**Background**

Owners of private pools want the floor and walls cleaned without a hose or a trailing cable. We need a cordless robotic pool cleaner that is lowered in, works by itself and is lifted out to be emptied. We are a plastics moulder with hand assembly. Our moulds take at most four slides and have no unscrewing cores.

**Goals**

- Run at least 2 hours on one charge, and in that time pass over a 150 m² floor twice.
- Scrub the floor, and climb and clean the walls, in water up to 2.5 m deep.
- Pump at least 10 m³/h and hold back everything over 0.2 mm.
- Hold 2.5 litres, or 1 kg, of wet leaves and sand, and keep it when the pump stops. The owner empties it from above without tools.
- One button starts it and picks one of three modes, which it shows.

**Constraints**

- At most 420 mm long, 450 mm wide and 270 mm high, to stand on a pool-house shelf.
- At most 8 kg dry, yet it must sink by itself.
- Lifted out full of water, it hangs from its handle with 150 N.
- Protection to IP68. Chlorinated water, sand and full sun.
- A 12 mm test finger must not reach the pump's blades, even with the filter open.
- It charges from our existing charger, 25.2 V and 3 A, through a two-pole socket.
- 30,000 a year, at a factory cost of no more than 150 euros.

The designer's answer:

**Two hours, and just heavy enough**

Energy comes first. I allow 65 W for the pump and 10 W for driving and control, so two hours need 150 Wh. The charger's 25.2 V fixes six lithium cells in series, 22.2 V nominal. Two rows of 2.6 Ah cells give 115 Wh and stop after an hour and a half. Three rows give 7.8 Ah, 173 Wh and 2.3 hours. That pack measures 202 x 58 x 42 mm, and the hull grows round it.

The dry box, the solid parts and a little trapped air displace about 7 litres, by estimate; the rest of the hull floods. At 7.2 kg only some 0.2 kg is left to sink it. I want no more, because on a wall the tracks must carry that weight. Two small foam floats in the nose trim it.

**Where dirt, water and battery go**

The catch could sit on top of the battery box. Over a 251 x 114 mm box, 2.5 litres need only 87 mm of height, so it would fit. But the inlet would have to climb past the box, and the pump would have to stand in the middle of the catch. I put them one behind the other instead: brush in front, dry box in the middle, filter basket at the rear straight over its inlet. The pump stands on the box and blows upward through a grille, so its jet presses the robot onto whatever it crawls on.

The inlet is about 170 x 24 mm. At an estimated 12 m³/h the water rises through it at 0.8 m/s, which carries sand. A flap on the basket's chimney falls shut when the flow stops. Four walls of 180 micron polyester mesh have about 450 cm² of windows. The basket's floor is 232 x 92 mm and its mean height about 147 mm. Less 0.3 litre for the chimney, that is 2.8 litres.

The lid swings to 130 degrees on two pins at the rear, and its latch opens under one finger. The mesh is moulded into the polypropylene frame, which uses all four slides the moulds allow.

**Two motors for tracks and brushes**

The hull's floor clears the pool by 10 mm. On four bare wheels 228 mm apart, any ridge higher than that would ground it, so it gets tracks. Each side has its own motor, and steering comes from the difference in speed.

A 24 V gearmotor gives 0.4 N m. A 12-tooth pinion inside a 50-tooth ring gear in the front wheel makes that 1.67 N m, and I count on 1.5. At the belt's 66 mm radius this is 23 N a side, 45 N in all, less what the brushes take. The robot's 2 N under water and a full kilo of catch, weighed as if in air, come to 12 N. At 29 rpm it travels 12 m/min.

Brushes with motors of their own would add two gearmotors, two bearings and two shaft seals, and the 150 euros rule that out. A second 12-tooth pinion in each ring gear turns that side's brush half 4.17 times as fast as the wheel. Its tips run at 0.5 m/s over a floor that passes at 0.2, so they scrub. Stretched over their cores, the fins reach about 1 mm below the floor line and bend on it.

The same cost aim removes the track tensioner. The TPU track is moulded 8 mm short on a loop of 871 mm, and the wheels stretch it by 0.9 %. Wheels are glass-filled nylon. Bushes, pinions and retainers are acetal, which runs in water without grease.

**Keeping 2.5 metres of water out**

Separate pods for motors and battery would need cables through the water and a gland at each end. One PC-ABS box holds everything electrical. Its tub is 3.2 mm thick, and the plain floor and front wall span at most 89 mm. At 0.0245 MPa that gives 0.0245 x 89² / (2 x 3.2²) = 9.5 MPa; ribs stiffen the long rear wall. The cover's roof spans 114 mm and sees about 16 MPa; PC-ABS yields near 50. A 3 mm silicone cord, squeezed by 0.7 mm under sixteen screws, seals the cover.

Each drive shaft leaves through a ball bearing and a greased lip seal. At the peak of 4 N m on the wheel, the tooth force is about 85 N, 22.5 mm outside the bearing, and the 8 mm shaft sees 38 MPa of bending. A bracket that located the motor could pull the shaft out of line with that bearing. So the tub's seats for gearbox nose and bearing are bored in line after moulding, and a stamped bracket takes only the torque.

High flow at 0.03 bar calls for a propeller, not a centrifugal wheel. The motor gives 0.16 N m at 2,770 rpm, 46 W of its 65, so about 20 W must go as heat. It hangs under an aluminium head whose neck stands in the flow. Two lip seals sit in the same bore as the motor's boss.

Socket, button and window stand on towers of the box cover, so every lead stays in the dry. Unlike leads that could reach each other's headers have unlike plugs. Those of pack and gearmotors lie in loops, so the cover can be lifted before they are unplugged. A relief valve lets gas out at 0.3 bar.

**Skin, handle and tools**

At 30,000 a year nearly everything is injection moulded. Body, shell, lid and side covers are ASA, for the sun, and the chassis under them is ABS. Without unscrewing cores the charging cap's thread is cut on a lathe. Screws in the water are 316 stainless.

The handle is a bar of the top shell, with two ribs running between bosses at x ±70. The hand's 150 N enters at the grip's screws, at ±32. That bends the bar with 75 x 38 = 2,850 N mm, about 21 MPa.

**Putting it together**

The bearings go into the tub first. Each shaft is then drawn home by its end thread, against a sleeve that backs the bearing's inner ring, and only after that does the lip seal go in. The pack follows, then the cover with the pump already hung in it, then impeller and flow guide. The closed box drops into the chassis with its shafts in open slots, and shutters close the slots. Then come body and shell, basket and lid, brushes, gears, wheels, tracks and side covers.

**Against the brief**

- Run time: met, 2.3 hours at a mean of 75 W. With both gearmotors at their full 10 W throughout it would be just 2.0. A pack aged below 87 % (150 of 173 Wh) misses; to keep two hours for years it needs larger cells.
- Two passes of 150 m²: to be tested. On paper 12 m/min x 0.27 m of brush covers 390 m² in two hours, but turns, walls and overlap take their part of that.
- Walls: to be tested with the catch empty, missed with half a kilo of sand. The jet presses with about 5 N, so 2 N of weight needs a friction of 0.4. Half a kilo of sand adds some 3 N and asks for 1.0, and then it may slide. A stronger jet would cost run time, so the controller is to take the walls first, while the catch is near empty. The miss stays open: unless the buyer agrees to that, pump and pack must grow.
- Flow: to be tested; I estimate 12 m³/h. Some water still enters by the seams and misses the basket. The hull's air leaves by such gaps, so I ask the buyer whether that share may go unfiltered. If it may not, the seams need seals and the hull's air another way out; that has to be worked out, and the model doesn't have it.
- Filter: missed in part, since the water from the seams passes no mesh. The basket's mesh stops 0.18 mm, but dirt can slip through the 0.5 mm gap between inlet and chimney, which needs a soft lip. Two notches in the lid's gasket, 8 x 3 mm, would let the basket's air out but could let some dirt past. So the air leaves by two 6 mm holes through the lid above the basket: there the pump draws water in, so no dirt leaves by them while it runs. A test must show that they let the air out, or the robot may float.
- Catch: 2.8 litres, met. The flap's hold on fine sand is to be tested, and so is whether floating dirt leaves by the lid's holes once the pump stops.
- Emptying without tools, one button and three mode lamps: met.
- Size: met, 372 x 408 x 242 mm, the height over the charging cap's stud.
- Mass and sinking: 7.2 kg by estimate, inside the 8. The 0.2 kg margin is thin and must be weighed in water; if it isn't there, ballast must go in.
- Handle: the bar bears 150 N once, at 21 MPa, or 31 if one grip screw takes it all, against about 45 at yield. Repeated lifts aren't shown: the bar, the body's tabs and the screws need a pull test.
- IP68, chlorine, sand and sun: to be tested. The drive seals run in sandy water and are the first thing I would watch.
- Test finger: met without force. The gaps that stop it are at most 11 mm in the grille and 9.9 mm between the guard bars inside. Those bars are free at their feet and can spread, so a pushed finger is to be tested. Bars 2.2 mm thick would leave 11.2 mm, and a spread of 0.8 mm would let it in. So they are 3.6 mm thick: that makes them four times as stiff, and the finger must spread them by 2.1 mm. The water keeps about 20 cm² between them, against 19 in the grille.
- Charger: met for current and voltage: the pack is full at 25.2 V, and the socket bears 5 A. Whether the charger's plug fits it, the buyer must say.
- Cost: not costed. The shared brush drive and the missing tensioner serve it.

Three more weak points need work. The tracks cannot be retensioned; if they creep slack on test, the idlers need a tensioner. The hinge pins grip about 4 mm of the body's inner wall but only about 1.5 mm of its outer wall, so a hand leaning on the open lid is a hard load: the force on the pins must be worked out, and may call for thicker pads. The impeller is reached only with side covers and body off, and two of the body's screws lie above the brushes: a workshop job. If the buyer wants it easier, the shell needs screws from above.

design.py (build123d, millimetres) builds the pieces and their assembly, and ends with product, the parts list, where each made piece names the folder of its shop programs. Its other words: bodies: what moves as one, the first standing still; joins: how the copies of a body hold; joints: a tree, each at 0 in the pose drawn; after: joints that move first; holds_by: the pair that keeps a setting, or hand, or load; stops: copies that meet at the end of a range; couples: gears, screws, belts and cables; rolls: how it runs on the floor; springs: their two ends; cables: drawn only; order: each copy with the way it comes from, and how far; show: about six seconds of the product at work; comes_out: pulls right out; along: threaded on before the wire is fixed; slings: cloth or cord fast to two bodies; yearly: how many are made in a year; spec: the ratings, loads, sizes and flows of such a product; drives: what moves each axis; tools: tool points with their payload. Part 1 of 3:

FILE: design.py
"""Cordless tracked pool cleaner. The handle end is the front, +y."""

import math
from functools import cache
from itertools import pairwise

from build123d import *


SIDES = (1, -1)
WALL = 2.5  # body, shell and lid
DRAFT, PIN_DRAFT = 1, 0.55
GAP = 0.3  # between mouldings that nest

# Thread-forming screws: pilot, clearance hole and boss
PILOT_4, CLEAR_4, BOSS_4 = 3.3, 4.4, 8.4
PILOT_3, CLEAR_3, BOSS_3 = 2.5, 3.4, 6.6

# Tracks and wheels
WIDTH, TRACK_W = 400, 39
WHEEL_Y, AXLE_Z = 114, 72
TRACK_X = WIDTH / 2 - TRACK_W
RIBS, RIB_H, BELT_T = 63, 4.5, 3
BELT_R = AXLE_Z - RIB_H - BELT_T  # the wheels' tips, on which the belt lies
LUG_H, SPROCKET_TEETH, TRACK_STRETCH = 3, 60, 2  # the wheels stretch the track so far at each end, 0.9 % in all
TRACK_Y = WHEEL_Y - TRACK_STRETCH  # the middle of each end, as moulded
RIDGE_Z, RIDGE_T, RIDGE_PLAY = 3.6, 3, 0.6  # each wheel's ridge runs between two rows of lugs
WEB_X, WEB_T, RIM_W = 161.5, 3, 30
STUB_D, STUB_X, BUSH_T, THRUST_T = 25, 190.3, 2, 3.7
RETAINER_X = 160  # where the retainer's screw enters the stub
COVER_X, COVER_R, COVER_T, COVER_EDGE = 204, 66, 2.2, 3.4
COVER_SCREW_Y, COVER_SEAT_X = 28, 166

# Final drive: two pinions inside the ring gear of each front wheel
MODULE, RING_TEETH, PINION_TEETH, SHIFT, BACKLASH = 2, 50, 12, 0.4, 0.3
GEAR_X, GEAR_W = 147.7, 12.5
RATIO = RING_TEETH / PINION_TEETH
MESH_R = MODULE * (RING_TEETH - PINION_TEETH) / 2
PINION_Y = WHEEL_Y - MESH_R

# Brush
BRUSH_R, FINS, FIN_BITE = 40, 14, 0.6  # the fins bend on the floor
BRUSH_ANGLE = math.degrees(math.asin((BRUSH_R - AXLE_Z) / MESH_R))
BRUSH_Y = WHEEL_Y + MESH_R * math.cos(math.radians(BRUSH_ANGLE))
BRUSH_X, BRUSH_L = 4.6, 135.6
CORE_D, CORE_T, SQUARE, SQUARE_L = 44, 2.3, 12.6, 16
JOURNAL_D, BRUSH_BUSH_D, BRUSH_BUSH_L, BUSH_KEY, COLLAR_T = 18, 22.5, 4.4, 2.6, 2.5
SUPPORT_FEET = [(-30, 26), (30, 43)]  # y and z from the brush's axis

# Chassis
CHASSIS_X, CHASSIS_R, CHASSIS_T = 146, 62, 3
FLOOR_Z = AXLE_Z - CHASSIS_R + CHASSIS_T
HOOD_Z, TAIL_Z, RING_X = 86, 94, 159.5
INLET_X, INLET_Y, INLET_W, INLET_Z, INLET_TAPER = 85, -74.5, 24, 41, 4
FRONT_RIB_X, REAR_RIB_X, BASKET_PLAY = 65, 55, 0.5  # ribs that guide the basket
SPIGOT_D, SPIGOT_H = 6.4, 1.5  # on the rear posts, for the box's ears
NOSE_POST, NOSE_POST_Z = (110, 162.5), 106
SKIRT_SCREW_Y, SKIRT_SCREW_Z, SKIRT_X, SKIRT_Z = 30, 122, 154, 113
DRAIN, DRAIN_Y, DRAIN_Z, DRAIN_T = (160, 36), -119, 17, 1.5
DRAIN_BAR_T, DRAIN_COLLAR_H, DRAIN_HOLE = 2.5, 1.2, 5.5
DRAIN_SCREWS = [(x, DRAIN_Y + 12) for x in (-68, 0, 68)]
FLOAT, FLOAT_AT, FLOAT_BORE = (42, 34, 22), (72, 141), 15.4
SHUTTER_X, SHUTTER_T = 142.8, 2.4

# The crown that body, shell and lid share: a long arc that runs into the tail's arc
CROWN_R, CROWN_Y, CROWN_Z = 500, 55, 222
TAIL_R, BLEND = 171, 12.5
CROWN_C = (CROWN_Y, CROWN_Z - CROWN_R)
TAIL_C = (CROWN_C[0] - (CROWN_R - TAIL_R) * math.sin(math.radians(BLEND)), CROWN_C[1] + (CROWN_R - TAIL_R) * math.cos(math.radians(BLEND)))

# Body
NOSE_R, NOSE_C = 230, (-50, 48)
FLANK_R, FLANK_X, FLANK_Z = 820, 158.6, 70
RIM_R = 5
OPENING = [(137.5, -200, 0), (137.5, 98.5, 25), (71, 98.5, 16), (54, 135.5, 8)]  # right half: x, y, corner radius
LEDGE_DEPTH, LEDGE_Z, SILL_Z, SCOOP_DEPTH = 13, 202.5, 108.1, 7
SHELL_RIM = [(OPENING[0][0], -22.6, 0), *OPENING[1:]]
BAY = [(124.5, -153, 14), (124.5, 95, 12), (78, 95, 1), (78, 82, 4), (61, 82, 3), (52, 133.5, 6)]
VENT_Z = 164

# Top shell
SEAM_Y = -24.5
BAND = [(-35, 89.5, 3.2), (10, 87.5, 6.8), (55, 85.5, 9.8), (104, 83, 11.4)]  # y, half width, rise over the crown
BROW = ((96, 231), (136, 183.5))  # the slope ahead of the handle
WELL_DEPTH, PLINTH_DEPTH = 12, 5.5
WELL = [(-30, 61.5, 79), (80, 50.5, 64.5)]  # y, half width of the floor, half width at the top
PLINTH = [(55.5, -35, 0), (44, 36, 8)]
BAR_Y = (75.5, 99.5)
CUP, CUP_Z, CUP_T = [(46, 65, 9), (46, 130, 9)], 177, 2
GRIP_Z, GRIP_X, GRIP_SCREW_X, GRIP_SEAT_Z = 212, 50.5, 32, 218
SHELL_SCREWS = [(129, -8), (70, sum(BAR_Y) / 2)]  # right half
HANDLE_RIBS, HANDLE_RIB_Z = (BAR_Y[0] + 5.4, BAR_Y[1] - 5.4), 216.5
PUMP_Y, OUTLET_D, GRILLE_Z, GRILLE_H, SPOKES = 18, 55, 223, 6, 6
COLLAR_Z, LEAD_IN = 199, (1.3, 2.5)  # the collar's lower end; width and height of its chamfer and of the flow guide's
PORT, BUTTON, WINDOW, LABEL = (-104, 41), (101, 47), (104.5, 79), (-112, -1.5)
WINDOW_W, WINDOW_L, LABEL_W, LABEL_L, LABEL_T = 33, 25, 31, 30, 0.2
CAP_D, CAP_Z, CAP_H, FLUTES, THREAD_D = 31, 223.6, 15.4, 30, 24
DISH_D, DISH_DEPTH = 37, 0.9  # round the cap
THREAD_PITCH, THREAD_L, CAP_BORE, CAP_DEPTH, CAP_SEAL = 1.5, 10.5, 22.5, 13, (22.5, 16, 2)
TETHER_T, TETHER_L, TETHER_ANGLE, STUD_D, STUD_NECK = 1, 33, 141, 5, 1.5
BUTTON_D, BEZEL_D = 23, 31
BUTTON_SEAL_T, BUTTON_FLANGE_T, BUTTON_HOLE, SQUEEZED = 1.5, 2, 8, 0.8
BEZEL_EAR_R, BEZEL_EAR_ANGLE, BEZEL_EAR_T = 19, 45, 2.5
WINDOW_T, WINDOW_H, LAMP_Y = 2, 9.8, 5.3
WINDOW_CORD, WINDOW_FOOT, LAND_H, WINDOW_SCREWS = 1.5, 1.15, 2, [(s * 8.5, -1.5) for s in SIDES]

# Lid and latch
HINGE_ANGLE, HINGE_DEPTH, LID_OPEN = 64, 5.5, 130
HINGE = (TAIL_C[0] - (TAIL_R - HINGE_DEPTH) * math.sin(math.radians(HINGE_ANGLE)), TAIL_C[1] + (TAIL_R - HINGE_DEPTH) * math.cos(math.radians(HINGE_ANGLE)))
SUNKEN = [(-15, 11.7, 60, 66, 0.3), (-50, 9.2, 62, 71, 1.8), (-95, 5.7, 68.5, 79, 3), (-130, 2.6, 77, 85.5, 2.8), (-158, -0.8, 85, 90.5, 0.3)]  # y, depth, x of the floor's edge, x and further depth of the groove
POCKET_Z, POCKET_X, STOP_Y = 189, 57, -41.5
FLANGE_X, GASKET_ANGLE, GASKET_SQUEEZE = 134, 60.5, 2.6
AIR_HOLE, AIR_HOLE_D = (112, -57), 6  # right side, inside the gasket
EAR_R, EAR_DEPTH, EAR_Y = 5.8, 12.4, -90  # the ears run on as deep ribs to this y
PIN_D, HINGE_PIN_D, EAR_X = 3, 4, (130.9, 135.1)
PIVOT, LATCH_OPEN = (-32, 198.5), 22
LATCH_BORE = PIN_D - 0.02  # a light press, since polycarbonate cracks under steady strain
PADDLE_Z, PADDLE_TILT, PADDLE_T = 206, 5, 2.2
CATCH_Z, CATCH_Y, CATCH_X, BARBS, STOP_RIBS = 187.7, -33.3, 48, (-30, 0, 30), (-28, 0, 28)
CHEEK_X, CHEEK_R = 41, 7.7
SPRING_X, SPRING_WIRE, SPRING_R, SPRING_PITCH, SPRING_TURNS, SPRING_PRELOAD = 42.7, 0.7, 2.1, 0.9, 6, 60

# Basket
SEAT_DEPTH, DIP_X = 10.2, (74, 97)
DIP_Z = POCKET_Z - SEAT_DEPTH
BASKET = [(116, -146.3, 9), (116, -54.5, 9)]  # inside, at the floor
BASKET_Z, BASKET_T, BASKET_DRAFT = 29, 2, 1.5
BASKET_RIM = [(130.5, -157, 14), (130.5, -41, 14)]
MESH_T, MESH_LAP, BAR_W, BAR_X = 0.5, 3, 6, 52
MESHES = {  # the field of windows in each wall, from the middle of its foot
    "front": [(101, 12), (101, 136), (-101, 136), (-101, 12)],
    "rear": [(101, 12), (101, 80), (-101, 80), (-101, 12)],
    "side": [(30, 12), (30, 140), (-30, 104), (-30, 12)],
}
BARS = {"front": ((-BAR_X, 0, BAR_X), [74]), "rear": ((-BAR_X, 0, BAR_X), []), "side": ([0], [66])}  # upright and level
CHIMNEY, CHIMNEY_Y = (175.6, 29.6), INLET_Y
FUNNEL, FUNNEL_REAR, FUNNEL_H = 1.2, 5, 7
FOOT_LIP, SPRUE_Y = 1.8, -110
FLAP_X, FLAP_Z, FLAP_Y, FLAP_L, KNUCKLE_R, FLAP_OPEN = 93, 74, -58.3, 35, 3.5, 70

# Sealed box
BOX = [(125.5, -13, 12), (125.5, 101, 12)]  # inside, at the seal
BOX_T, BOX_FLOOR_Z, BOX_Z, BOX_FOOT_Y, ROOF_Z = 3.2, 21.5, 110, 77.5, 120
FLANGE_W, FLANGE_T, SEAL_AT, SEAL_D = 14.5, 4, 3.7, 3
BOX_SCREWS = [(x, y) for x in (-104, -52, 0, 52, 104) for y in (-23, 111)] + [(s * 135.5, y) for s in SIDES for y in (4, 49, 94)]
BOX_EARS = [(s * 126, y) for s in SIDES for y in (-33, 120)]
BOX_PEGS, PEG_D = [(91, -22.5), (-91, 110.5)], 4
MOTOR_X, MOTOR_D, MOTOR_OFFSET, MOTOR_PCD, SHAFT_D, SHAFT_END_X, FLAT_X = 119, 37, 7, 31, 8, 154, 141
BEARING_X, BEARING_SEAT_D, BOSS_X, SHEET_T = 129, 15.95, 140, 2  # ball bearing 688
NOSE_D, NOSE_L, NOSE_SEAT_D = 12, 9, 12.03  # the gearbox's nose, and its pilot bore in the tub
BRACKET_Z, BRACKET_SCREW, BRACKET_HOLE = 33, (109, 32), 5.2
PACK, PACK_Y, PACK_PLAY = (202, 58, 42), 19, 0.3  # its largest size: 3 x 3 x 2 cells of 18.4 x 65.2, strips, wrap and a protection board 4 thick
CLAMP_X, CLAMP_Y, CLAMP_Z, CLAMP_W, CLAMP_T, PAD, PAD_X, PAD_T = 112, 9, 32, 20, 3.2, (40, 18, 3), 76, 5
PUMP_D, PUMP_L, PUMP_PCD, PUMP_SHAFT_D, PUMP_BOSS, TURRET_Z = 52, 72, 40, 6, (17.5, 4.5), 160
HEAD_T, HEAD_H, HEAD_LIP, HEAD_HOLE, HEAD_PAD = 7, 19.5, 2, 7, 1.5  # pump head: flange, height, the lip over its seals, and the cover's pad under its nut
NECK_D, NECK_PITCH, NECK_THREAD, TIP_D = 25, 1.5, (10, 16.5), 22.5
PILOT_D, PILOT_L, PUMP_SEAL, COUNTERBORE = 17.55, 5.5, (16, 5), (8.5, 3.5)
SCREW_HOLE, KEY_D, KEY_ANGLE = 4.5, 3.2, 45
PUMP_Z = TURRET_Z - BOX_T - HEAD_T
ELECTRODES, LUG_T = [(58, 0), (72, 0)], 0.8
VALVE, VALVE_D = (-65, 4), 12
GUIDE_Z, GUIDE_TOP, GUIDE_SCREWS = 175, 206, [(s * 35, PUMP_Y + k * 16) for s in SIDES for k in SIDES]
GUARD_BARS, BLADE_ROOT, BLADE_ARC = 16, (4.6, 1.1), 5
GUIDE_D, HUB_Z, BLADE_Z, BLADE_H, BLADE_TWIST, BLADES, SPINDLE_Z = 60, 171, 184, 8, -36, 5, 187  # left-handed blades: turning tightens their screw
TOWER_Z, TOWER_SEAT, SOCKET_SCREW_Y = 211, 0.8, 18
PANEL_TOWER, PANEL_TOWER_AT = (44.3, 68), (101.75, 60.2)
MAIN_BOARD, MAIN_AT, MAIN_HOLES = (128, 46), (0, 74, 108.4), [(s * 59, k * 18) for s in SIDES for k in SIDES]
PANEL_BOARD, PANEL_AT, PANEL_HOLES = (32, 54), (102, 60, 199), [(10, -22), (-11, 2)]
BOARD_T = 1.6
PLUGS = {"pack": (14, -16), "pump": (-10, -16), "charge": (42, -17), "panel": (-39, -17), "left": (39, 17), "right": (-39, 17), "water": (-56, 9)}  # on the main board
PANEL_PLUG = (2, 10)


def tan(degrees):
    return math.tan(math.radians(degrees))


def polar(r, degrees):
    return r * math.cos(math.radians(degrees)), r * math.sin(math.radians(degrees))


def both(half):
    """The corners of a symmetric outline, from those of its right half."""
    return [*half, *[(-x, *rest) for x, *rest in reversed(half)]]


def oblong(w, l, r=0, at=(0, 0)):
    return [(at[0] + i * w / 2, at[1] + k * l / 2, r) for i, k in ((1, -1), (1, 1), (-1, 1), (-1, -1))]


def runs(corners, grow=0, z=0):
    """The straights (two points) and arcs (three) through corners (x, y, radius), anticlockwise, grown outward."""
    points, bends = [Vector(c[0], c[1], z) for c in corners], []
    for k, corner in enumerate(corners):
        a, b = (points[k] - points[k - 1]).normalized(), (points[(k + 1) % len(points)] - points[k]).normalized()
        turn = math.atan2(a.cross(b).Z, a.dot(b))
        out = Vector(a.Y + b.Y, -a.X - b.X).normalized()
        tip, r = points[k] + out * (grow / math.cos(turn / 2)), corner[2] if len(corner) > 2 else 0
        r = r and math.copysign(r, turn) + grow
        lead = r * math.tan(turn / 2)
        bends.append((tip - a * lead, tip - out * (r / math.cos(turn / 2) - r), tip + b * lead) if r else (tip,))
    return [run for bend, after in zip(bends, bends[1:] + bends[:1]) for run in (bend, (bend[-1], after[0])) if len(run) > 1]


def outline(corners, grow=0, z=0):
    return Wire([Edge.make_line(*run) if len(run) == 2 else Edge.make_three_point_arc(*run) for run in runs(corners, grow, z)])


def prism(corners, z0, z1, draft=0, grow=0):
    """An outline at z0, drawn to z1 and narrowing that way by the draft; its faces are planes and cones."""
    ends = [(corners, grow, z0), (corners, grow - abs(z1 - z0) * tan(draft), z1)]
    faces = [Face(outline(*end)) for end in ends]
    if not draft:
        return Solid.extrude(faces[0], (0, 0, z1 - z0))
    for near, far in zip(*[runs(*end) for end in ends]):
        if len(near) == 2:
            faces.append(Face(Wire.make_polygon([*near, *far[::-1]])))
        else:
            arc = Edge.make_three_point_arc(*near)
            axis = Axis(arc.arc_center, (near[1] - near[0]).cross(near[2] - near[1]))
            faces.append(Face.revolve(Edge.make_line(near[0], far[0]), math.degrees(arc.length / arc.radius), axis))
    return Solid(Shell(faces))


def across(corners, x0, x1, draft=0, grow=0):
    """The same for an outline in y and z, drawn along x."""
    return Plane.YZ * prism(corners, x0, x1, draft, grow)


def block(x0, x1, y0, y1, z0, z1):
    return Solid.make_box(abs(x1 - x0), abs(y1 - y0), abs(z1 - z0), Plane((min(x0, x1), min(y0, y1), min(z0, z1))))


def rod(start, end, d, draft=0):
    """A round of diameter d at its start that narrows toward its end by the draft."""
    way = Vector(end) - Vector(start)
    plane = Plane(start, z_dir=way)
    if not draft:
        return Solid.make_cylinder(d / 2, way.length, plane)
    return Solid.make_cone(d / 2, d / 2 - way.length * tan(draft), way.length, plane)


def post(at, z0, z1, d, draft=0):
    return rod((*at, z0), (*at, z1), d, draft)


def peg(at, x0, x1, d, draft=0):
    return rod((x0, *at), (x1, *at), d, draft)


def paired(*solids):
    """Solids of the right side, with their mirror images."""
    return [*solids, *[s.mirror(Plane.YZ) for s in solids]]


def ringed(solid, count, start=0):
    return [solid.rotate(Axis.Z, start + 360 * k / count) for k in range(count)]


def cut(*solids):
    add(list(solids), mode=Mode.SUBTRACT)


def keep(solid):
    add(solid, mode=Mode.INTERSECT)


def turned(*corners):
    """A solid of revolution about z, from its section (r, z)."""
    return Solid.revolve(Plane.XZ * Face(outline(corners)), 360, Axis.Z)


def crown_z(y):
    centre, r = (CROWN_C, CROWN_R) if y > TAIL_C[0] - TAIL_R * math.sin(math.radians(BLEND)) else (TAIL_C, TAIL_R)
    return centre[1] + math.sqrt(r**2 - (y - centre[0]) ** 2)


def on_crown(x, y):
    """The plane that touches the crown there."""
    return Plane((x, y, crown_z(y)), (1, 0, 0), (0, crown_z(y - 0.5) - crown_z(y + 0.5), 1))


def nose_y(z, t=0):
    return NOSE_C[0] + math.sqrt((NOSE_R - t) ** 2 - (z - NOSE_C[1]) ** 2)


# ---- The skin. Each form takes t, the depth under the outer face.


@cache
def crown(t=0):
    with BuildPart() as form:
        with BuildSketch(Plane.YZ):
            with BuildLine():
                top = CenterArc(CROWN_C, CROWN_R - t, 72, 18 + BLEND)
                tail = CenterArc(TAIL_C, TAIL_R - t, 90 + BLEND, 90 - BLEND)
                Polyline(tail @ 1, ((tail @ 1).X, 0), ((top @ 0).X, 0), top @ 0)
            make_face()
        extrude(amount=WIDTH / 2, both=True)
    return form.part


@cache
def ledge(t=0):
    """What lies under the floor of the recess that takes shell, lid and basket."""
    with BuildPart() as form:
        add(crown(LEDGE_DEPTH + t))
        keep(block(-190, 190, -220, 200, 60, LEDGE_Z - t))
        cut(block(-195, 195, 60, 220, 120, 260) - peg(NOSE_C, -199, 199, 2 * (NOSE_R - SCOOP_DEPTH - t)))
        add(block(-190, 190, -220, 0, 60, SILL_Z - t))
    return form.part


def opening(grow=0):
    return prism(both(OPENING), 245, 90, 0.7, grow + 30 * tan(0.7))


@cache
def body_form(t=0):
    levels = []
    for z in (76, 106, 136, 166, 196, 226):
        x = FLANK_X - (z - FLANK_Z) ** 2 / (2 * FLANK_R) - t
        levels.append(outline(both([(x, -200, 0), (x, nose_y(z, t), 40 - z / 22 - t)]), z=z))
    with BuildPart() as form:
        add(Solid.make_loft(levels))
        keep(crown(t))
        if not t:
            fillet([e for e in form.edges() if (m := e @ 0.5).Z > 100 and abs(m.Z - crown_z(m.Y)) < 0.01 and (abs(m.X) > 100 or m.Y > 90)], RIM_R)
        cut(opening(t) - ledge(t))
    return form.part


def body_foot():
    """What lies under the body's lower edge: hood, wheel rings and tail wall of the chassis."""
    steps = [(-220, 50), (220, 50), (220, HOOD_Z + 0.2), (WHEEL_Y, HOOD_Z + 0.2), (WHEEL_Y, SKIRT_Z), (-WHEEL_Y, SKIRT_Z), (-WHEEL_Y, TAIL_Z + 0.2), (-220, TAIL_Z + 0.2)]
    rings = [peg((s * WHEEL_Y, AXLE_Z), CHASSIS_X - 4, 195, 2 * (CHASSIS_R + GAP)) for s in SIDES]
    return across(steps, -195, 195).fuse(*paired(*rings))


def body_side_holes():
    """Right side: the hinge pin's hole, and the skirt's two spot-faced screw holes."""
    holes = [peg(HINGE, 134, 170, HINGE_PIN_D - 0.04)]
    for s in SIDES:
        at = (s * SKIRT_SCREW_Y, SKIRT_SCREW_Z)
        holes.append(peg(at, SKIRT_X - 1, 170, CLEAR_4).fuse(peg(at, SKIRT_X + 2.4, 170, 9)))
    return holes


def make_body():
    with BuildPart() as body:
        add(body_form())
        cut(body_form(WALL))
        # Pads for the skirt's screws and bosses for those of the nose
        add(paired(*[prism(oblong(2, 12, at=(SKIRT_X + 1, s * SKIRT_SCREW_Y)), SKIRT_SCREW_Z, 105, 0.6) for s in SIDES]))
        add(paired(*[prism(oblong(2, 12, at=(SKIRT_X + 1, s * SKIRT_SCREW_Y)), SKIRT_SCREW_Z, 138, -0.6) & body_form(WALL / 2) for s in SIDES]))
        add(paired(post(NOSE_POST, NOSE_POST_Z, 145, BOSS_4, -0.6) & body_form(WALL / 2)))
        # A pad for each hinge pin, and two ribs under each tab that carries the handle
        add(paired(prism(oblong(3, 12, at=(139.1, HINGE[0] + 1)), SILL_Z - WALL, 135, -0.6) & body_form(WALL / 2)))
        add(paired(*[prism(oblong(1.4, 50, at=(SHELL_SCREWS[1][0] + s * 6.5, 107.5)), 191, 222, -0.6) & body_form(WALL / 2) for s in SIDES]))
        cut(body_foot())
        cut(prism(both(BAY), 212, 100, 0.6, 0.6))
        cut(*paired(post(NOSE_POST, NOSE_POST_Z, 140, PILOT_4, PIN_DRAFT) & body_form(WALL), *[post(at, 195, LEDGE_Z + 1, CLEAR_4) for at in SHELL_SCREWS]))
        cut(*paired(*body_side_holes()))
        # Air vent in a shallow recess on the nose
        cut(prism(oblong(13, 22, 2.5, (0, nose_y(VENT_Z) + 7.5)), 100, 180, -1) - peg(NOSE_C, -20, 20, 2 * (NOSE_R - 0.7)))
        cut(prism(oblong(8, 3.5, 0.8, (0, nose_y(VENT_Z))), 140, 170, -1))
    return body.part


def band(t):
    """The arch that rises from the seam to the handle."""
    arches = []
    for y, x, rise in BAND:
        r = (x**2 + rise**2) / (2 * rise) - t
        top = crown_z(y) + rise - t
        edge = top - r + math.sqrt(r**2 - 100**2)
        arch = Edge.make_three_point_arc((-100, y, edge), (0, y, top), (100, y, edge))
        arches.append(Wire([arch, *Wire.make_polygon([(100, y, edge), (100, y, 170), (-100, y, 170), (-100, y, edge)], close=False).edges()]))
    return Solid.make_loft(arches)


def well(t):
    """The sunken field round the outlet."""
    ends = []
    for (y, floor, top), high in zip(WELL, (13, 16.5)):
        z, spread = crown_z(y) - WELL_DEPTH, (top - floor) / high
        ends.append(Plane.XZ * outline(both([(floor - 8 * spread, z - 8), (floor + 28 * spread, z + 28)]), t, -y))
    ramp = across([(-60, 190), (28, 190), (BAR_Y[0] - 0.3, 226.5), (BAR_Y[0] + 0.7, 245), (-60, 245)], -150, 150, grow=t)
    return (Solid.make_loft(ends, ruled=True) & ramp) - crown(WELL_DEPTH + t)


@cache
def shell_form(t=0):
    (y0, z0), (y1, z1) = BROW
    fall = (z0 - z1) / (y1 - y0)
    with BuildPart() as form:
        add(crown(t))
        add(band(t))
        keep(across([(-28 - t, 150 - t), (y0 + (z0 - 150 + t) / fall, 150 - t), (y0 - 14 / fall, z0 + 14), (-28 - t, z0 + 14)], -160, 160, grow=-t))
        cut(well(t))
        lean = Pos(0, 0, CROWN_Z - PLINTH_DEPTH) * Rot(math.degrees(0.1), 0, 0) * Pos(0, 0, -1.5)
        add((lean * prism(both(PLINTH), -12, 3, 33, 12 * tan(33) - 1.2 * t)) & crown(PLINTH_DEPTH + t) & block(-70, 70, -28, 60, 190, 230))
    return form.part


def cup_form(t=0):
    with BuildPart() as form:
        add(prism(both(CUP), CUP_Z - t, 240, -12, 0.8 * t))
        fillet(form.faces().sort_by(Axis.Z)[0].edges(), 7 + t)
    return form.part


def outlet_core():
    """The room under the grille."""
    return post((0, PUMP_Y), 190, GRILLE_Z - GRILLE_H, OUTLET_D + 2)


def label_plane():
    return on_crown(*LABEL).offset(-0.4)


def catch_way():
    """The room over the lip that the latch catches."""
    return prism(oblong(2 * CATCH_X, 20, at=(0, SEAM_Y - 9.4)), CATCH_Z + 2.6, 230, -0.6)


def make_top_shell():
    pump = (0, PUMP_Y)
    apron = ledge() - block(-123, 123, -40, SEAM_Y + 8, LEDGE_Z - 6, 210) - prism(oblong(2 * CATCH_X, 20, at=(0, SEAM_Y)), CATCH_Z, 210, -2)
    with BuildPart() as shell:
        add(shell_form())
        keep(opening(-GAP))
        keep(across([(SEAM_Y + GAP + 0.4, 170), (150, 170), (150, 245), (SEAM_Y + GAP - 0.35, 245)], -150, 150))
        cut(shell_form(WALL) & prism(both(SHELL_RIM), 235, 160, -0.6, -2.6).fuse(apron))
        # The two mouths of the handle
        cut(cup_form() - across([(BAR_Y[0] - 2.6, 176), (BAR_Y[1], 176), (BAR_Y[1], 245), (BAR_Y[0] + 1, 245)], -90, 90))
        # Outlet ring, the collar under it and the grille
        add(post(pump, GRILLE_Z, 200, OUTLET_D + 8, -3) - shell_form(WALL - 1))
        fillet([e for e in shell.edges() if abs((e @ 0.5).Z - GRILLE_Z) < 0.01 and abs(e.length - math.pi * (OUTLET_D + 8)) < 0.1], 1.5)
        r, (lead, rise) = OUTLET_D / 2 + 2.2, LEAD_IN
        add(Pos(*pump, COLLAR_Z) * turned((0, 0), (r - lead, 0), (r, rise), (r + 0.27, GRILLE_Z - GRILLE_H - COLLAR_Z), (0, GRILLE_Z - GRILLE_H - COLLAR_Z)))
        cut(post(pump, GRILLE_Z - GRILLE_H, 190, OUTLET_D, -DRAFT), post(pump, GRILLE_Z - GRILLE_H, 230, OUTLET_D, -DRAFT))
        low, high = GRILLE_Z - GRILLE_H, GRILLE_Z - 0.3
        with Locations(pump):
            add([turned((r - 0.9, low), (r + 0.9, low), (r + 0.7, high), (r - 0.7, high)) for r in (6.2, 18.5)])
            add(ringed(prism(oblong(1.8, OUTLET_D / 2 - 5, at=(0, OUTLET_D / 4 + 3.7)), low, high, 2), SPOKES))
        # Openings for cap, button and window, whose gaps let the hull's air out; the cap's dish and the label's flat
        cut(on_crown(*PORT) * post((0, 0), -DISH_DEPTH, 2, DISH_D, -45))
        cut(post(PORT, 218, 224, CAP_D - 1.6, -30), post(BUTTON, 219, 224, BEZEL_D + 0.2, -28), prism(oblong(WINDOW_W, WINDOW_L, 6, WINDOW), 217, 224, -14, -0.2))
        cut(label_plane() * prism(oblong(LABEL_W + 1, LABEL_L + 1, 1.5), 0, 2, -15))
        # The lip that the latch catches
        cut(catch_way())
        add(across([(SEAM_Y + 1.6, CATCH_Z), (SEAM_Y + 1.6, CATCH_Z + 2.6), (CATCH_Y + 2, CATCH_Z + 2.6), (CATCH_Y, CATCH_Z + 0.8), (CATCH_Y, CATCH_Z)], 0.5 - CATCH_X, CATCH_X - 0.5))
        # Bosses, and two ribs that run through the handle from boss to boss
        seats = [(SHELL_SCREWS[0], LEDGE_Z, BOSS_4, PILOT_4, 12), (SHELL_SCREWS[1], LEDGE_Z + CUP_T, BOSS_4, PILOT_4, 16), ((GRIP_SCREW_X, sum(BAR_Y) / 2), GRIP_SEAT_Z, BOSS_3, PILOT_3, 9.5)]
        ribs = [oblong(2 * SHELL_SCREWS[1][0] + 16, 1.5, at=(0, y)) for y in HANDLE_RIBS] + [oblong(1.5, 13, at=(s * SHELL_SCREWS[1][0], SHELL_SCREWS[1][1])) for s in SIDES]
        add([prism(rib, HANDLE_RIB_Z, 235, -0.6) & shell_form(WALL - 1) for rib in ribs])
        for at, z, d, pilot, deep in seats:
            add(paired(post(at, z, 235, d, -0.6) & shell_form(WALL - 1)))
            cut(*paired(post(at, z, z + deep, pilot, PIN_DRAFT)))
    return shell.part


def rib_slots():
    """The handle's ribs pass through the cup's walls."""
    return [prism(oblong(124, 2, at=(0, y)), HANDLE_RIB_Z - GAP, 240, -DRAFT) for y in HANDLE_RIBS]


def make_handle_cup():
    x, y = SHELL_SCREWS[1]
    with BuildPart() as cup:
        add(cup_form(CUP_T))
        # Two ribbed ears
        add(prism(oblong(2 * x + 13, 17, 3, (0, y)), LEDGE_Z, LEDGE_Z + CUP_T))
        add(paired(*[across(oblong(2, 7, at=(y + s * 6.2, LEDGE_Z + 4.5)), 50, x + 4, 0.6) for s in SIDES]))
        cut(cup_form(), *rib_slots(), *paired(post((x, y), 195, 210, CLEAR_4)))
        cut(*paired(post((25, y), CUP_Z - CUP_T, CUP_Z, 3)))  # drain holes
        keep(shell_form(WALL + 0.1))
    return cup.part


def grip_form(t=0):
    y0, y1 = BAR_Y[0] + 0.2, BAR_Y[1] - 0.2
    form = across([(y0 + 1, GRIP_Z, 7), (y1 - 1, GRIP_Z, 7), (y1, 238), (y0, 238)], -GRIP_X - t, GRIP_X + t, grow=-t)
    return form.cut(*paired(post((GRIP_SCREW_X, sum(BAR_Y) / 2), GRIP_SEAT_Z - CUP_T + t, 205, 6.4 + 1.6 * t, -2)))


def make_handle_grip():
    """The round underside of the handle"""
    with BuildPart() as grip:
        add(grip_form())
        cut(grip_form(CUP_T), *paired(post((GRIP_SCREW_X, sum(BAR_Y) / 2), 205, 225, CLEAR_3)), block(-60, 60, 70, BAR_Y[0] + 3.5, 225, 240))
        keep(shell_form(WALL + 0.1))
    return grip.part


def sunken(t):
    """The lid's lowered middle between two grooves; all three run out toward the hinge."""
    sections = []
    for y, depth, floor, groove, drop in SUNKEN:
        at = on_crown(0, y)
        corners = both([(floor, -depth), (groove, -depth - drop), (groove + 22, 22 - depth - drop)])
        sections.append(Plane(at.origin, (1, 0, 0), -at.y_dir) * outline(corners, t))
    return Solid.make_loft(sections)


def pocket(t):
    """The finger pocket behind the latch; its mouth under the paddle is 15 wide."""
    floor = outline(both([(39, -64 + 0.3 * t, 4), (POCKET_X, STOP_Y - 1), (POCKET_X, -5)]), 0.9 * t, POCKET_Z - t)
    mouth = outline(both([(44.5, -76, 6), (POCKET_X + 1, STOP_Y - 4), (POCKET_X + 1, -5)]), t, 212)
    return Solid.make_loft([floor, mouth], ruled=True)


@cache
def lid_form(t=0):
    return crown(t).cut(sunken(t), pocket(t))


@cache
def seat(t=0):
    """What lies under the face on which the gasket meets the basket's rim."""
    z = crown_z(-45) - SEAT_DEPTH
    spread = (DIP_X[1] - DIP_X[0]) / (z - DIP_Z)
    dip = Plane.XZ * prism(both([(DIP_X[0], DIP_Z), (DIP_X[0] + 45 * spread, DIP_Z + 45)]), 10, 60, grow=t)
    return crown(SEAT_DEPTH + t) - dip


def round_tail(x0, x1, start, end, deep0, deep1, lean=0):
    """A strip that follows the tail's arc between two angles from the top."""
    section = outline([(x0 + lean, TAIL_R - deep1), (x1 - lean, TAIL_R - deep1), (x1, TAIL_R - deep0), (x0, TAIL_R - deep0)])
    return Pos(0, *TAIL_C) * Rot(start, 0, 0) * Solid.revolve(Plane.XZ * Face(section), end - start, Axis.X)


def lid_foot():
    """What lies behind the lid's rear edge, which has a notch in its middle."""
    return Pos(0, *HINGE) * Rot(HINGE_ANGLE, 0, 0) * prism(both([(190, -90), (190, -3), (17.5, -3), (17, 0)]), -60, 60)


def paddle_plane():
    return Plane((0, PIVOT[0] + 5.2, PADDLE_Z), (1, 0, 0), (0, -tan(PADDLE_TILT), 1))


def lid_lugs():
    """Right side: a half bearing under the latch's pin."""
    return across([(STOP_Y - 1, PIVOT[1] - 7), (PIVOT[0] + 4, PIVOT[1] - 4, 2.5), (PIVOT[0] + 4, PIVOT[1]), (STOP_Y - 1, PIVOT[1])], 49, 52)


def latch_bearing():
    """Right side: a seat for the latch's pin in the pocket's wall, open below."""
    return prism(oblong(8, PIN_D + 0.25, at=(POCKET_X + 2, PIVOT[0])), PIVOT[1], 180, -DRAFT).fuse(peg(PIVOT, POCKET_X - 2, POCKET_X + 6, PIN_D + 0.25))


def make_lid():
    with BuildPart() as lid:
        add(lid_form())
        cut(lid_form(WALL))
        keep(opening(-0.4))
        cut(block(-150, 150, SEAM_Y - GAP, 150, 100, 250), lid_foot())
        # Flanges; those at the sides deepen toward the hinge, to bear a hand on the open lid, and end in its ears
        ear = Vector(HINGE) + Vector(polar(EAR_DEPTH - EAR_R - HINGE_DEPTH, HINGE_ANGLE - 90))
        add(paired(round_tail(FLANGE_X - 1.5, FLANGE_X + 1.5, 4.3, 30, 0.6, HINGE_DEPTH + 4.5, 0.25)))
        add(paired(round_tail(*EAR_X, 20, HINGE_ANGLE, 0.6, EAR_DEPTH, 0.3) & across([(-200, 90), (EAR_Y - 2, 90), (EAR_Y, 220), (-200, 220)], 120, 150), peg((ear.X, ear.Y), *EAR_X, 2 * EAR_R + 0.1)))
        add(paired((prism(oblong(EAR_X[1] - EAR_X[0], 2 * EAR_R + 0.1, at=(sum(EAR_X) / 2, ear.X)), ear.Y, 140, -PIN_DRAFT) & lid_form(1)) - lid_foot()))
        add(paired(prism(oblong(FLANGE_X - 64, 2, at=(FLANGE_X / 2 + 34, -28.9)), 216, 204, DRAFT) & lid_form(1)))
        # Two ribs carry the gasket down to the pocket
        for y in (STOP_Y - 1.6, STOP_Y - 7.4):
            add(paired((prism(oblong(60, 2, at=(75, y)), 212, 180, 0.6) & lid_form(1)) - seat(WALL - SEAT_DEPTH)))
        # The latch's window, the wall that stops it, and the bearings of its pin
        cut(prism(oblong(2 * POCKET_X + 0.2, 40, at=(0, STOP_Y + 20)), POCKET_Z - 4, 200, -0.6))
        add(prism(oblong(2 * POCKET_X + 2, 2.2, at=(0, STOP_Y - 1.1)), POCKET_Z - 1, 206, 0.6) - paddle_plane() * block(-70, 70, -40, 10, -PADDLE_T, 20))
        add(paired(lid_lugs()))
        add([across([(STOP_Y - 1, POCKET_Z), (STOP_Y, POCKET_Z), (STOP_Y + 2.4, PIVOT[1]), (STOP_Y - 1, PIVOT[1])], x - 0.6, x + 0.6) for x in STOP_RIBS])
        cut(*paired(peg(PIVOT, 45, 54, PIN_D + 0.25), latch_bearing()))
        cut(*paired(peg(HINGE, EAR_X[0] - 1, EAR_X[1] + 1, HINGE_PIN_D + 0.25)))
        # Two holes at the highest places over the basket let its air out
        cut(*paired(post(AIR_HOLE, 190, 220, AIR_HOLE_D)))
    return lid.part


def make_lid_gasket():
    """Soft open-cell polyether foam, 4 kPa at a quarter's squeeze: the latch draws it onto the basket's rim with 16 N. Drawn free."""
    def field(x, y, angle):
        return block(-x, x, -200, y, 90, 230) - Pos(0, *TAIL_C) * Rot(angle, 0, 0) * block(-150, 150, -100, 0, 50, 250)

    with BuildPart() as gasket:
        add(seat(WALL - SEAT_DEPTH))
        cut(seat(GASKET_SQUEEZE))
        keep(field(130.5, STOP_Y - 0.2, GASKET_ANGLE))
        cut(field(121, STOP_Y - 8.8, GASKET_ANGLE - 3.5))
    return gasket.part


def latch_windows():
    return [prism(oblong(17.4, 4, at=(x, PIVOT[0] - 0.5)), CATCH_Z - 0.1, 210, -0.6) for x in BARBS]


def make_latch():
    y, z = PIVOT
    back, foot = y - 4.3, CATCH_Z - 4.2
    under = paddle_plane() * block(-70, 70, -40, 10, -40, -1)
    with BuildPart() as latch:
        with BuildSketch(paddle_plane()):
            add(Face(outline(both([(29, -26.5, 10), (POCKET_X - 0.6, -16, 2), (POCKET_X - 0.6, 0, 1)]))))
        extrude(amount=-PADDLE_T)
        add(prism(oblong(2 * CHEEK_X + 2.2, 2.2, at=(0, back + 1.1)), 208, foot, 0.6) & under)
        add(paired(across([(y - 3.6, z - 4, 3.4), (y + 3.6, z - 4, 3.4), (y + 4.4, 208), (y - 4.4, 208)], 52, POCKET_X) & prism(oblong(3.3, 20, at=(54.5, y)), 208, 190, 0.6) & under))
        # Two cheeks shut the room under the windows off from the pump's suction, and keep the springs in place
        cheek = across([(back + 1, z - CHEEK_R), (y + CHEEK_R, z - CHEEK_R, CHEEK_R - 0.1), (y + CHEEK_R, z + 0.5), (y + 5.2, PADDLE_Z - 1.2), (back + 1, PADDLE_Z - 2)], CHEEK_X - 1, CHEEK_X + 1)
        add(paired(cheek & prism(oblong(1.9, 30, at=(CHEEK_X, y)), 208, foot, 0.6)))
        add([across([(back + 1, foot), (back + 2.6, foot), (y + 1, CATCH_Z - 1), (y + 1, CATCH_Z - 0.1), (back + 1, CATCH_Z - 0.1)], x - 8.5, x + 8.5) for x in BARBS])
        cut(*latch_windows(), peg(PIVOT, -60, 60, LATCH_BORE))
    return latch.part


def spring_legs():
    """Heading and length of the leg under the paddle and of the leg against the lid's wall."""
    legs = []
    for (y, z), way in (((4.4, 4.85), 1), ((STOP_Y - PIVOT[0] + 0.3, -7.5), -1)):
        far = math.hypot(y, z)
        legs.append((math.degrees(math.atan2(z, y) - way * math.asin(SPRING_R / far)) % 180 + 180, math.sqrt(far**2 - SPRING_R**2)))
    return legs


def make_latch_spring():
    """Torsion spring, coiled about z"""
    (first, lead), (last, tail) = spring_legs()
    turns = SPRING_TURNS + (last - first) / 360
    coil = Edge.make_helix(SPRING_PITCH, SPRING_PITCH * turns, SPRING_R).rotate(Axis.Z, first - 90)
    start, end = coil @ 0, coil @ 1
    with BuildPart() as spring:
        with BuildSketch(Plane(start, z_dir=coil % 0)):
            Circle(SPRING_WIRE / 2)
        sweep(path=coil, is_frenet=True)
        for root, leg in ((start, -Vector(polar(lead, first))), (end, Vector(polar(tail, last)))):
            add(rod(root - leg.normalized() * 0.1, root + leg, SPRING_WIRE - 0.02))
    return spring.part


def make_label():
    with BuildPart() as label:
        with BuildSketch():
            RectangleRounded(LABEL_W, LABEL_L, 1)
        extrude(amount=LABEL_T)
    return label.part


def make_charging_cap(threaded=True):
    bore = CAP_BORE / 2
    with BuildPart() as cap:
        with BuildSketch(Plane.XZ):
            stud = [(STUD_D / 2, CAP_H), (STUD_D / 2, CAP_H + STUD_NECK), (STUD_D / 2 + 1, CAP_H + STUD_NECK), (STUD_D / 2 - 0.2, CAP_H + 3), (0, CAP_H + 3)]
            Polygon((bore, 0), (CAP_D / 2 - 0.9, 0), (CAP_D / 2 - 1.2, CAP_H - 1), (CAP_D / 2 - 2, CAP_H), *stud, (0, CAP_H + 1), (1.2, CAP_H + 1), (1.3, CAP_DEPTH), (bore - 0.13, CAP_DEPTH), align=None)
        revolve()
        add(ringed(prism(oblong(2, 1.7, at=(CAP_D / 2 - 1, 0)), 0, CAP_H - 1.2, DRAFT), FLUTES))
        if threaded:  # M24 x 1.5, cut after moulding and so ending short of the crown
            cut(post((0, 0), 0, THREAD_L, THREAD_D))
    return cap.part


def make_cap_seal():
    """Flat ring in the cap's crown"""
    outside, bore, thickness = CAP_SEAL
    with BuildPart() as ring:
        with BuildSketch():
            Circle(outside / 2)
            Circle(bore / 2, mode=Mode.SUBTRACT)
        extrude(amount=thickness)
    return ring.part


TETHER_R = (CAP_H + 0.2) / 2  # inside of the loop
TETHER_ENDS = ((THREAD_D - 2, CAP_D, 5), (STUD_D + GAP, 12, 5))  # hole, pad, strap


def make_tether():
    """Its ring is stretched over the socket's thread, its eye over the head of the cap's stud."""
    width = TETHER_ENDS[0][2]
    with BuildPart() as tether:
        for z, (hole, pad, _) in zip((0, TETHER_T + 2 * TETHER_R), TETHER_ENDS):
            with BuildSketch(Plane.XY.offset(z)):
                Circle(pad / 2)
                Rectangle(TETHER_L, width, align=(Align.MIN, Align.CENTER))
                Circle(hole / 2, mode=Mode.SUBTRACT)
            extrude(amount=TETHER_T)
        with BuildSketch(Plane.XZ):
            with Locations((TETHER_L, TETHER_T + TETHER_R)):
                Circle(TETHER_R + TETHER_T)
                Circle(TETHER_R, mode=Mode.SUBTRACT)
                Rectangle(20, 40, align=(Align.MAX, Align.CENTER), mode=Mode.SUBTRACT)
        extrude(amount=width / 2, both=True)
    return tether.part


def make_button_seal():
    """Its membrane is so small that water 3 m deep presses the switch with 0.9 N of the 2.5 N it needs"""
    r, t = BUTTON_D / 2 + 1.8, BUTTON_SEAL_T
    with BuildPart() as seal:
        with BuildSketch(Plane.XZ):
            Polygon((0, -4.9), (1.9, -4.9), (2, 0), (r, 0), (r, t), (4.2, t), (3.9, 0.8), (2.3, 0.8), (2.1, t), (0, t), align=None)
        revolve()
    return seal.part


def make_button_dome():
    """Its stem works the switch through the seal, and the ring round the stem stops a hard push."""
    r, t = BUTTON_D / 2, BUTTON_FLANGE_T
    stem = [(5.8, 6.7), (5.7, 2.3), (4.4, 2.3), (4.2, 7.3), (2.4, 7.6), (2, 0.4), (0, 0.4)]
    with BuildPart() as dome:
        with BuildSketch(Plane.XZ):
            with BuildLine():
                Polyline((r, 6.3), (r, t), (r + 1.8, t), (r + 1.8, 0), (r - 1.8, 0), (r - 1.8, 5.6), *stem, (0, 9.2), (5.5, 9.6), (6, 9.1))
                RadiusArc((6, 9.1), (r, 6.3), 9)
            make_face()
        revolve()
        # Two vents let the water in behind it
        cut(*ringed(block(r - 1, r + 1, -1, 1, t, 10).fuse(block(r - 2.5, r - 0.8, -1, 1, 0, t + 2)), 2))
    return dome.part


BEZEL_EARS = [polar(s * BEZEL_EAR_R, BEZEL_EAR_ANGLE) for s in SIDES]


def make_button_bezel():
    """Screws in its two ears, under the shell, clamp dome and seal"""
    r, out, recess = BUTTON_D / 2, BEZEL_D / 2, SQUEEZED * (BUTTON_SEAL_T + BUTTON_FLANGE_T)
    ear = prism([(out - 1.2, -4), (BEZEL_EAR_R + 3.7, -4, 3.6), (BEZEL_EAR_R + 3.7, 4, 3.6), (out - 1.2, 4)], TOWER_SEAT, TOWER_SEAT + BEZEL_EAR_T)
    with BuildPart() as bezel:
        with BuildSketch(Plane.XZ):
            Polygon((r + 2.2, 0), (out, 0), (out, TOWER_SEAT), (out - 0.15, 9), (out - 0.8, 9.6), (r + 1.4, 9.6), (r + 0.4, 8), (r + 0.3, recess), (r + 2.15, recess), align=None)
        revolve()
        add(ringed(ear, 2, BEZEL_EAR_ANGLE))
        cut(*[post(at, 0, 5, CLEAR_3) for at in BEZEL_EARS])
    return bezel.part


def make_mode_window():
    """Two screws from the dry side draw its blind bosses onto the cover's land, and its foot onto the O-ring"""
    roof = WINDOW_H - WINDOW_T
    with BuildPart() as window:
        add(prism(oblong(WINDOW_W, WINDOW_L, 6), WINDOW_FOOT, WINDOW_H, DRAFT))
        fillet(window.faces().sort_by(Axis.Z)[-1].edges(), 0.8)
        cut(prism(oblong(WINDOW_W, WINDOW_L, 6), WINDOW_FOOT, roof, DRAFT, -WINDOW_T))
        add([post(at, LAND_H, roof + 0.5, BOSS_3, -DRAFT) for at in WINDOW_SCREWS])
        cut(*[post(at, LAND_H, roof + 0.5, PILOT_3 + 0.1, PIN_DRAFT) for at in WINDOW_SCREWS])
    return window.part


# ---- Running gear. Round pieces lie about z, which points out of the robot's side.


def along_track(s):
    """Place and heading on the belt's inner face, s along its middle line from its front end."""
    r = BELT_R + BELT_T / 2
    laps, s = divmod(s + math.pi * r / 2, math.pi * r + 2 * TRACK_Y)
    angle = 90 - math.degrees(min(s / r, math.pi))
    return Rot(0, 0, 180 * laps) * Pos(TRACK_Y - max(s - math.pi * r, 0), 0) * Rot(0, 0, angle) * Pos(BELT_R, 0)


RIB_PITCH = (2 * math.pi * (BELT_R + BELT_T / 2) + 4 * TRACK_Y) / RIBS
GROOVE = (WEB_X + RIDGE_Z - RIDGE_PLAY - TRACK_X, WEB_X + RIDGE_Z + RIDGE_T + RIDGE_PLAY - TRACK_X)  # for the wheels' ridges


def lugs(root, tip, shift=0):
    """The sections of a row of lugs, two to a rib."""
    top, foot = -LUG_H, 0.5
    lug = Face(outline([(top, -tip / 2), (foot, -root / 2), (foot, root / 2), (top, tip / 2)]))
    return [along_track((k + shift) * RIB_PITCH / 2) * lug for k in range(2 * RIBS)]

def make_track():
    """Drawn free: it is moulded short, and the wheels stretch its ends."""
    rib = Face(outline([(BELT_T - 0.5, -2.7), (BELT_T + RIB_H + 0.5, -0.9), (BELT_T + RIB_H + 0.5, 0.9), (BELT_T - 0.5, 2.7)]))
    with BuildPart() as track:
        with BuildSketch():
            SlotCenterToCenter(2 * TRACK_Y, 2 * AXLE_Z)
        extrude(amount=TRACK_W)
        chamfer(track.edges().filter_by(Plane.XY), 1.5)
        with BuildSketch():
            SlotCenterToCenter(2 * TRACK_Y, 2 * (BELT_R + BELT_T))
            add([along_track((k + 0.5) * RIB_PITCH) * rib for k in range(RIBS)])
            SlotCenterToCenter(2 * TRACK_Y, 2 * BELT_R, mode=Mode.SUBTRACT)
        extrude(amount=TRACK_W, mode=Mode.INTERSECT)
        # Driving lugs between the wheels' teeth, and in line with their gaps a row of guide lugs inboard of the ridge
        for row, z0, z1 in ((lugs(3.5, 2.2), GROOVE[1], WEB_X + WEB_T + RIM_W - 0.4 - TRACK_X), (lugs(2.6, 2, 0.5), 0, GROOVE[0])):
            with BuildSketch(Plane.XY.offset(z0)):
                add(row)
            extrude(amount=z1 - z0)
    return track.part


def teeth(count, root, tip, thin, z):
    """Involute outline with a tooth on +x; thin comes off each flank."""
    pitch_r = MODULE * count / 2
    base = pitch_r * math.cos(math.radians(20))
    roll = lambda r: math.tan(a := math.acos(min(base / r, 1))) - a
    half = lambda r: math.degrees((MODULE * (math.pi / 4 + SHIFT * tan(20)) - thin) / pitch_r + roll(pitch_r) - roll(r))
    radii, edges = (root, (root + tip) / 2, tip), []
    for k in range(count):
        at = lambda r, side, turn=k: (*polar(r, 360 * turn / count + side * half(r)), z)
        edges += [Edge.make_three_point_arc(*[at(r, -1) for r in radii]), Edge.make_line(at(tip, -1), at(tip, 1))]
        edges += [Edge.make_three_point_arc(*[at(r, 1) for r in radii[::-1]]), Edge.make_line(at(root, 1), at(root, -1, k + 1))]
    return Wire(edges)


def pinion_teeth():
    """Their outer ends are chamfered to find the ring gear."""
    r, lean = MODULE * (PINION_TEETH / 2 + SHIFT), GEAR_W * tan(0.6)
    blank = turned((0, -1), (r + 3, -1), (r + 3, GEAR_W - 3), (r - 0.5, GEAR_W + 0.5), (0, GEAR_W + 0.5))
    return Solid.make_loft([teeth(PINION_TEETH, r - 1.25 * MODULE - k * lean, r + MODULE - k * lean, BACKLASH / 4 + k * lean, k * GEAR_W) for k in (0, 1)], ruled=True) & blank


def hub_r(x):
    """Radius of the stub at x."""
    return STUB_D / 2 - (x - CHASSIS_X) * tan(0.6)


def wheel_form():
    """Spoked web, toothed rim with its guide ridge, and hub; z = 0 is the web's inner face"""
    root, top, lean = BELT_R - LUG_H - 0.3, WEB_T + RIM_W, RIM_W * tan(0.6)
    inner, outer = CHASSIS_X + THRUST_T + GAP - WEB_X, STUB_X - GAP - WEB_X
    bore = lambda z: hub_r(z + WEB_X) + BUSH_T + 0.2
    tooth = prism([(root - 1, -1.9), (BELT_R - 0.05, -1.3), (BELT_R - 0.05, 1.3), (root - 1, 1.9)], RIDGE_Z + RIDGE_T, top, 0.6)
    window = prism([(17, 8, 3), (45, 8, 5), (35, 35, 12), (8, 45, 5), (8, 17, 3)], -1, WEB_T + 1)
    ridge = [(root - 0.1, 0), (root, RIDGE_Z), (BELT_R, RIDGE_Z), (BELT_R, RIDGE_Z + RIDGE_T), (root, RIDGE_Z + RIDGE_T)]
    spoke = prism(oblong(root - 17, 1.9, at=((root + 13) / 2, 0)), WEB_T, WEB_T + 14, 0.6)
    with BuildPart() as wheel:
        with BuildSketch(Plane.XZ):
            Polygon((bore(inner), inner), (bore(inner) + 2.4, inner), (bore(0) + 2.8, 0), *ridge, (root - lean, top), (root - lean - 1.8, top), (root - 2 * lean - 1.8, WEB_T), (bore(0) + 2.8, WEB_T), (bore(outer) + 2.6, outer), (bore(outer), outer), align=None)
        revolve()
        add(ringed(tooth, SPROCKET_TEETH, 180 / SPROCKET_TEETH) + ringed(spoke, 4))
        cut(*ringed(window, 4))
    return wheel.part


def make_idler():
    return wheel_form()


def make_drive_wheel():
    r, deep = MODULE * (RING_TEETH / 2 + SHIFT), WEB_X - GEAR_X - 0.4
    lean = deep * tan(0.6)
    with BuildPart() as wheel:
        add(post((0, 0), 0, -deep, 2 * (r + 1.25 * MODULE + 2.4), 0.6))
        cut(Solid.make_loft([teeth(RING_TEETH, r - 0.95 * MODULE + k * lean, r + 1.2 * MODULE + k * lean, -BACKLASH / 4 - k * lean, -k * deep) for k in (0, 1)], ruled=True))
        cut(turned((0, -deep - 0.5), (r + 0.3, -deep - 0.5), (r - 2.7, 2.5 - deep), (0, 2.5 - deep)))  # lead-in
        add(wheel_form())
    return wheel.part


def make_wheel_bush():
    length = STUB_X - CHASSIS_X
    with BuildPart() as bush:
        with BuildSketch(Plane.XZ):
            Polygon((hub_r(CHASSIS_X) + 0.1, 0), (18, 0), (17.95, THRUST_T), (hub_r(CHASSIS_X + THRUST_T) + BUSH_T, THRUST_T), (hub_r(STUB_X) + BUSH_T, length - 0.5), (hub_r(STUB_X) + BUSH_T - 0.5, length), (hub_r(STUB_X) + 0.1, length), align=None)
        revolve()
    return bush.part


def make_wheel_retainer():
    """A cup that reaches down the hollow stub to its screw boss; a well of the side cover nests in it"""
    deep = STUB_X - RETAINER_X
    with BuildPart() as retainer:
        with BuildSketch(Plane.XZ):
            Polygon((CLEAR_4 / 2, 0), (8.4, 0), (9, 1), (9.5, deep), (20, deep), (20, deep + 2.5), (8.3, deep + 2.5), (7.35, deep + 1.2), (6.85, 2.5), (CLEAR_4 / 2, 2.5), align=None)
        revolve()
    return retainer.part


def d_hole(d, flat, z0, z1, draft=0):
    return post((0, 0), z0, z1, d, draft) & prism(oblong(2 * d, 2 * d, at=(-d / 2 - flat, 0)), z0, z1, draft)


def make_drive_pinion():
    hub, web = FLAT_X - GEAR_X, SHAFT_END_X - GEAR_X
    with BuildPart() as pinion:
        add(pinion_teeth())
        add(post((0, 0), 0, hub, 13, DRAFT))
        cut(post((0, 0), web + 2.5, GEAR_W, 15, -DRAFT), turned((6.3, 1.8), (7.7, 1.8), (7.8, web + 2.6), (6.2, web + 2.6)))
        cut(d_hole(SHAFT_D + 0.02, 1, web, hub, -PIN_DRAFT), post((0, 0), web, GEAR_W, CLEAR_4))
    return pinion.part


def make_brush_gear():
    """Pinion, journal and the square that drives the core"""
    shoulder = BRUSH_X + BRUSH_L - GEAR_X
    tip = shoulder - SQUARE_L
    with BuildPart() as gear:
        add(pinion_teeth())
        add(post((0, 0), 0, shoulder, JOURNAL_D, 0.6))
        add(prism(oblong(SQUARE, SQUARE, 1.5), shoulder, tip, 0.6))
        cut(post((0, 0), shoulder + 2.4, GEAR_W, 13.8, -0.6), post((0, 0), tip + 2.5, shoulder + 2.4, 8.4, -0.6), post((0, 0), tip, 0, CLEAR_4))
    return gear.part


def make_brush_bush():
    """Keyed in the chassis from inside; its flange takes the core's outward thrust"""
    with BuildPart() as bush:
        with BuildSketch(Plane.XZ):
            r, out, end = JOURNAL_D / 2, BRUSH_BUSH_D / 2, BRUSH_BUSH_L
            Polygon((r + 0.06, -COLLAR_T), (14, -COLLAR_T), (14, 0), (out, 0), (out - 0.04, end - 0.8), (out - 0.5, end), (r + 0.6, end), (r + 0.13, end - 0.6), align=None)
        revolve()
        add(prism(oblong(BUSH_KEY, BUSH_KEY, at=(out, 0)), 0, CHASSIS_T, DRAFT))
    return bush.part


def core_form(t=0):
    key = prism(oblong(6, 4.4, at=(CORE_D / 2 - 1.5, 0)), 0, BRUSH_L, 0.55)
    return post((0, 0), 0, BRUSH_L, CORE_D - 2 * t, 0.55).fuse(*ringed(key, 4))


def socket_form(t=0):
    return prism(oblong(SQUARE, SQUARE, 1.5), BRUSH_L + 1, BRUSH_L - SQUARE_L - t, 0.6, 0.08 + t)


def make_brush_core():
    """A keyed tube, open toward the support; four holes in its end let the air out"""
    floor = BRUSH_L - SQUARE_L
    with BuildPart() as core:
        add(core_form())
        cut(post((0, 0), 0, BRUSH_L - CORE_T, CORE_D - 2 * CORE_T, 0.55) - socket_form(CORE_T))
        add(post((0, 0), floor - 1, floor - 12, BOSS_4, 0.6))
        cut(socket_form(), post((0, 0), floor + 1, floor - 13, PILOT_4, PIN_DRAFT), *ringed(post((14.5, 0), BRUSH_L - CORE_T, BRUSH_L, 6), 4, 45))
    return core.part


def make_brush_sleeve():
    """Its fins run unbroken from end to end. Drawn free: the core stretches it."""
    r = CORE_D / 2 + 3
    with BuildPart() as sleeve:
        with BuildSketch():
            Circle(r)
            with PolarLocations(0, FINS):
                Polygon((r - 1, -1.4), (BRUSH_R + FIN_BITE, -0.8), (BRUSH_R + FIN_BITE, 0.8), (r - 1, 1.4), align=None)
        extrude(amount=BRUSH_L)
        cut(core_form(0.5))
    return sleeve.part


def make_brush_support():
    """Origin on the brush's axis; two hollow trunnions carry the cores."""
    r = CORE_D / 2 - CORE_T - 0.25
    high = SUPPORT_FEET[1][1]
    with BuildPart() as support:
        add(across([(-24, -24, 23.9), (24, -24, 23.9), (25, high), (0, high), (-14, 39), (-25, 31)], -1.2, 1.2))
        add(paired(Rot(0, 90, 0) * turned((r - 2, 0), (r + 1, 0), (r + 0.95, BRUSH_X - GAP), (r, BRUSH_X - GAP), (r - 0.15, BRUSH_X + 10), (r - 0.7, BRUSH_X + 11), (r - 1.8, BRUSH_X + 11))))
        for y, z in SUPPORT_FEET:
            foot = oblong(16, 3, at=(y - math.copysign(4, y), z - 1.5))
            add([across(foot, 0, s * 4.2, 0.6) for s in SIDES])
            cut(post((0, y), z - 3.01, z + 1, CLEAR_4))
    return support.part


COVER_WELLS = [(s * y, x - COVER_X) for y, x in ((COVER_SCREW_Y, COVER_SEAT_X), (WHEEL_Y, RETAINER_X + 2.5)) for s in SIDES]  # place and foot


def make_side_cover():
    t, deep = COVER_T, 8.4
    with BuildPart() as cover:
        with BuildSketch():
            SlotCenterToCenter(2 * WHEEL_Y, 2 * COVER_R)
        extrude(amount=-COVER_EDGE)
        chamfer(cover.faces().sort_by(Axis.Z)[-1].edges(), 2)
        with BuildSketch(Plane.XY.offset(-COVER_EDGE)):
            SlotCenterToCenter(2 * WHEEL_Y, 2 * BELT_R - 4)
        extrude(amount=COVER_EDGE - deep, taper=2)
        with BuildSketch(Plane.XY.offset(-t)):
            SlotCenterToCenter(2 * WHEEL_Y, 2 * BELT_R - 8.4)
        extrude(amount=-7, taper=-2, mode=Mode.SUBTRACT)
        # Ribs, and four screw wells: two on the chassis's posts and one in each axle
        add([prism(oblong(2 * (WHEEL_Y + math.sqrt((BELT_R - 3.2) ** 2 - v**2)), 1.5, at=(0, v)), -1, -deep, 0.6) for v in (-32, -6.3, 0, 6.3, 32)])
        add([prism(oblong(1.5, 2 * BELT_R - short, at=(s * COVER_SCREW_Y, 0)), -1, -z, 0.6) for s in SIDES for short, z in ((6.4, deep), (13, 2 * deep))])
        add([prism(oblong(1.5, 2 * BELT_R - 6.4, at=(s * WHEEL_Y, 0)), -1, -deep, 0.6) for s in SIDES])
        add([post((y, 0), foot, -1, 13.4, -DRAFT) for y, foot in COVER_WELLS])
        cut(*[post((y, 0), 0, foot + t, 11, DRAFT) for y, foot in COVER_WELLS], *[post((y, 0), foot, 0, CLEAR_4) for y, foot in COVER_WELLS])
    return cover.part
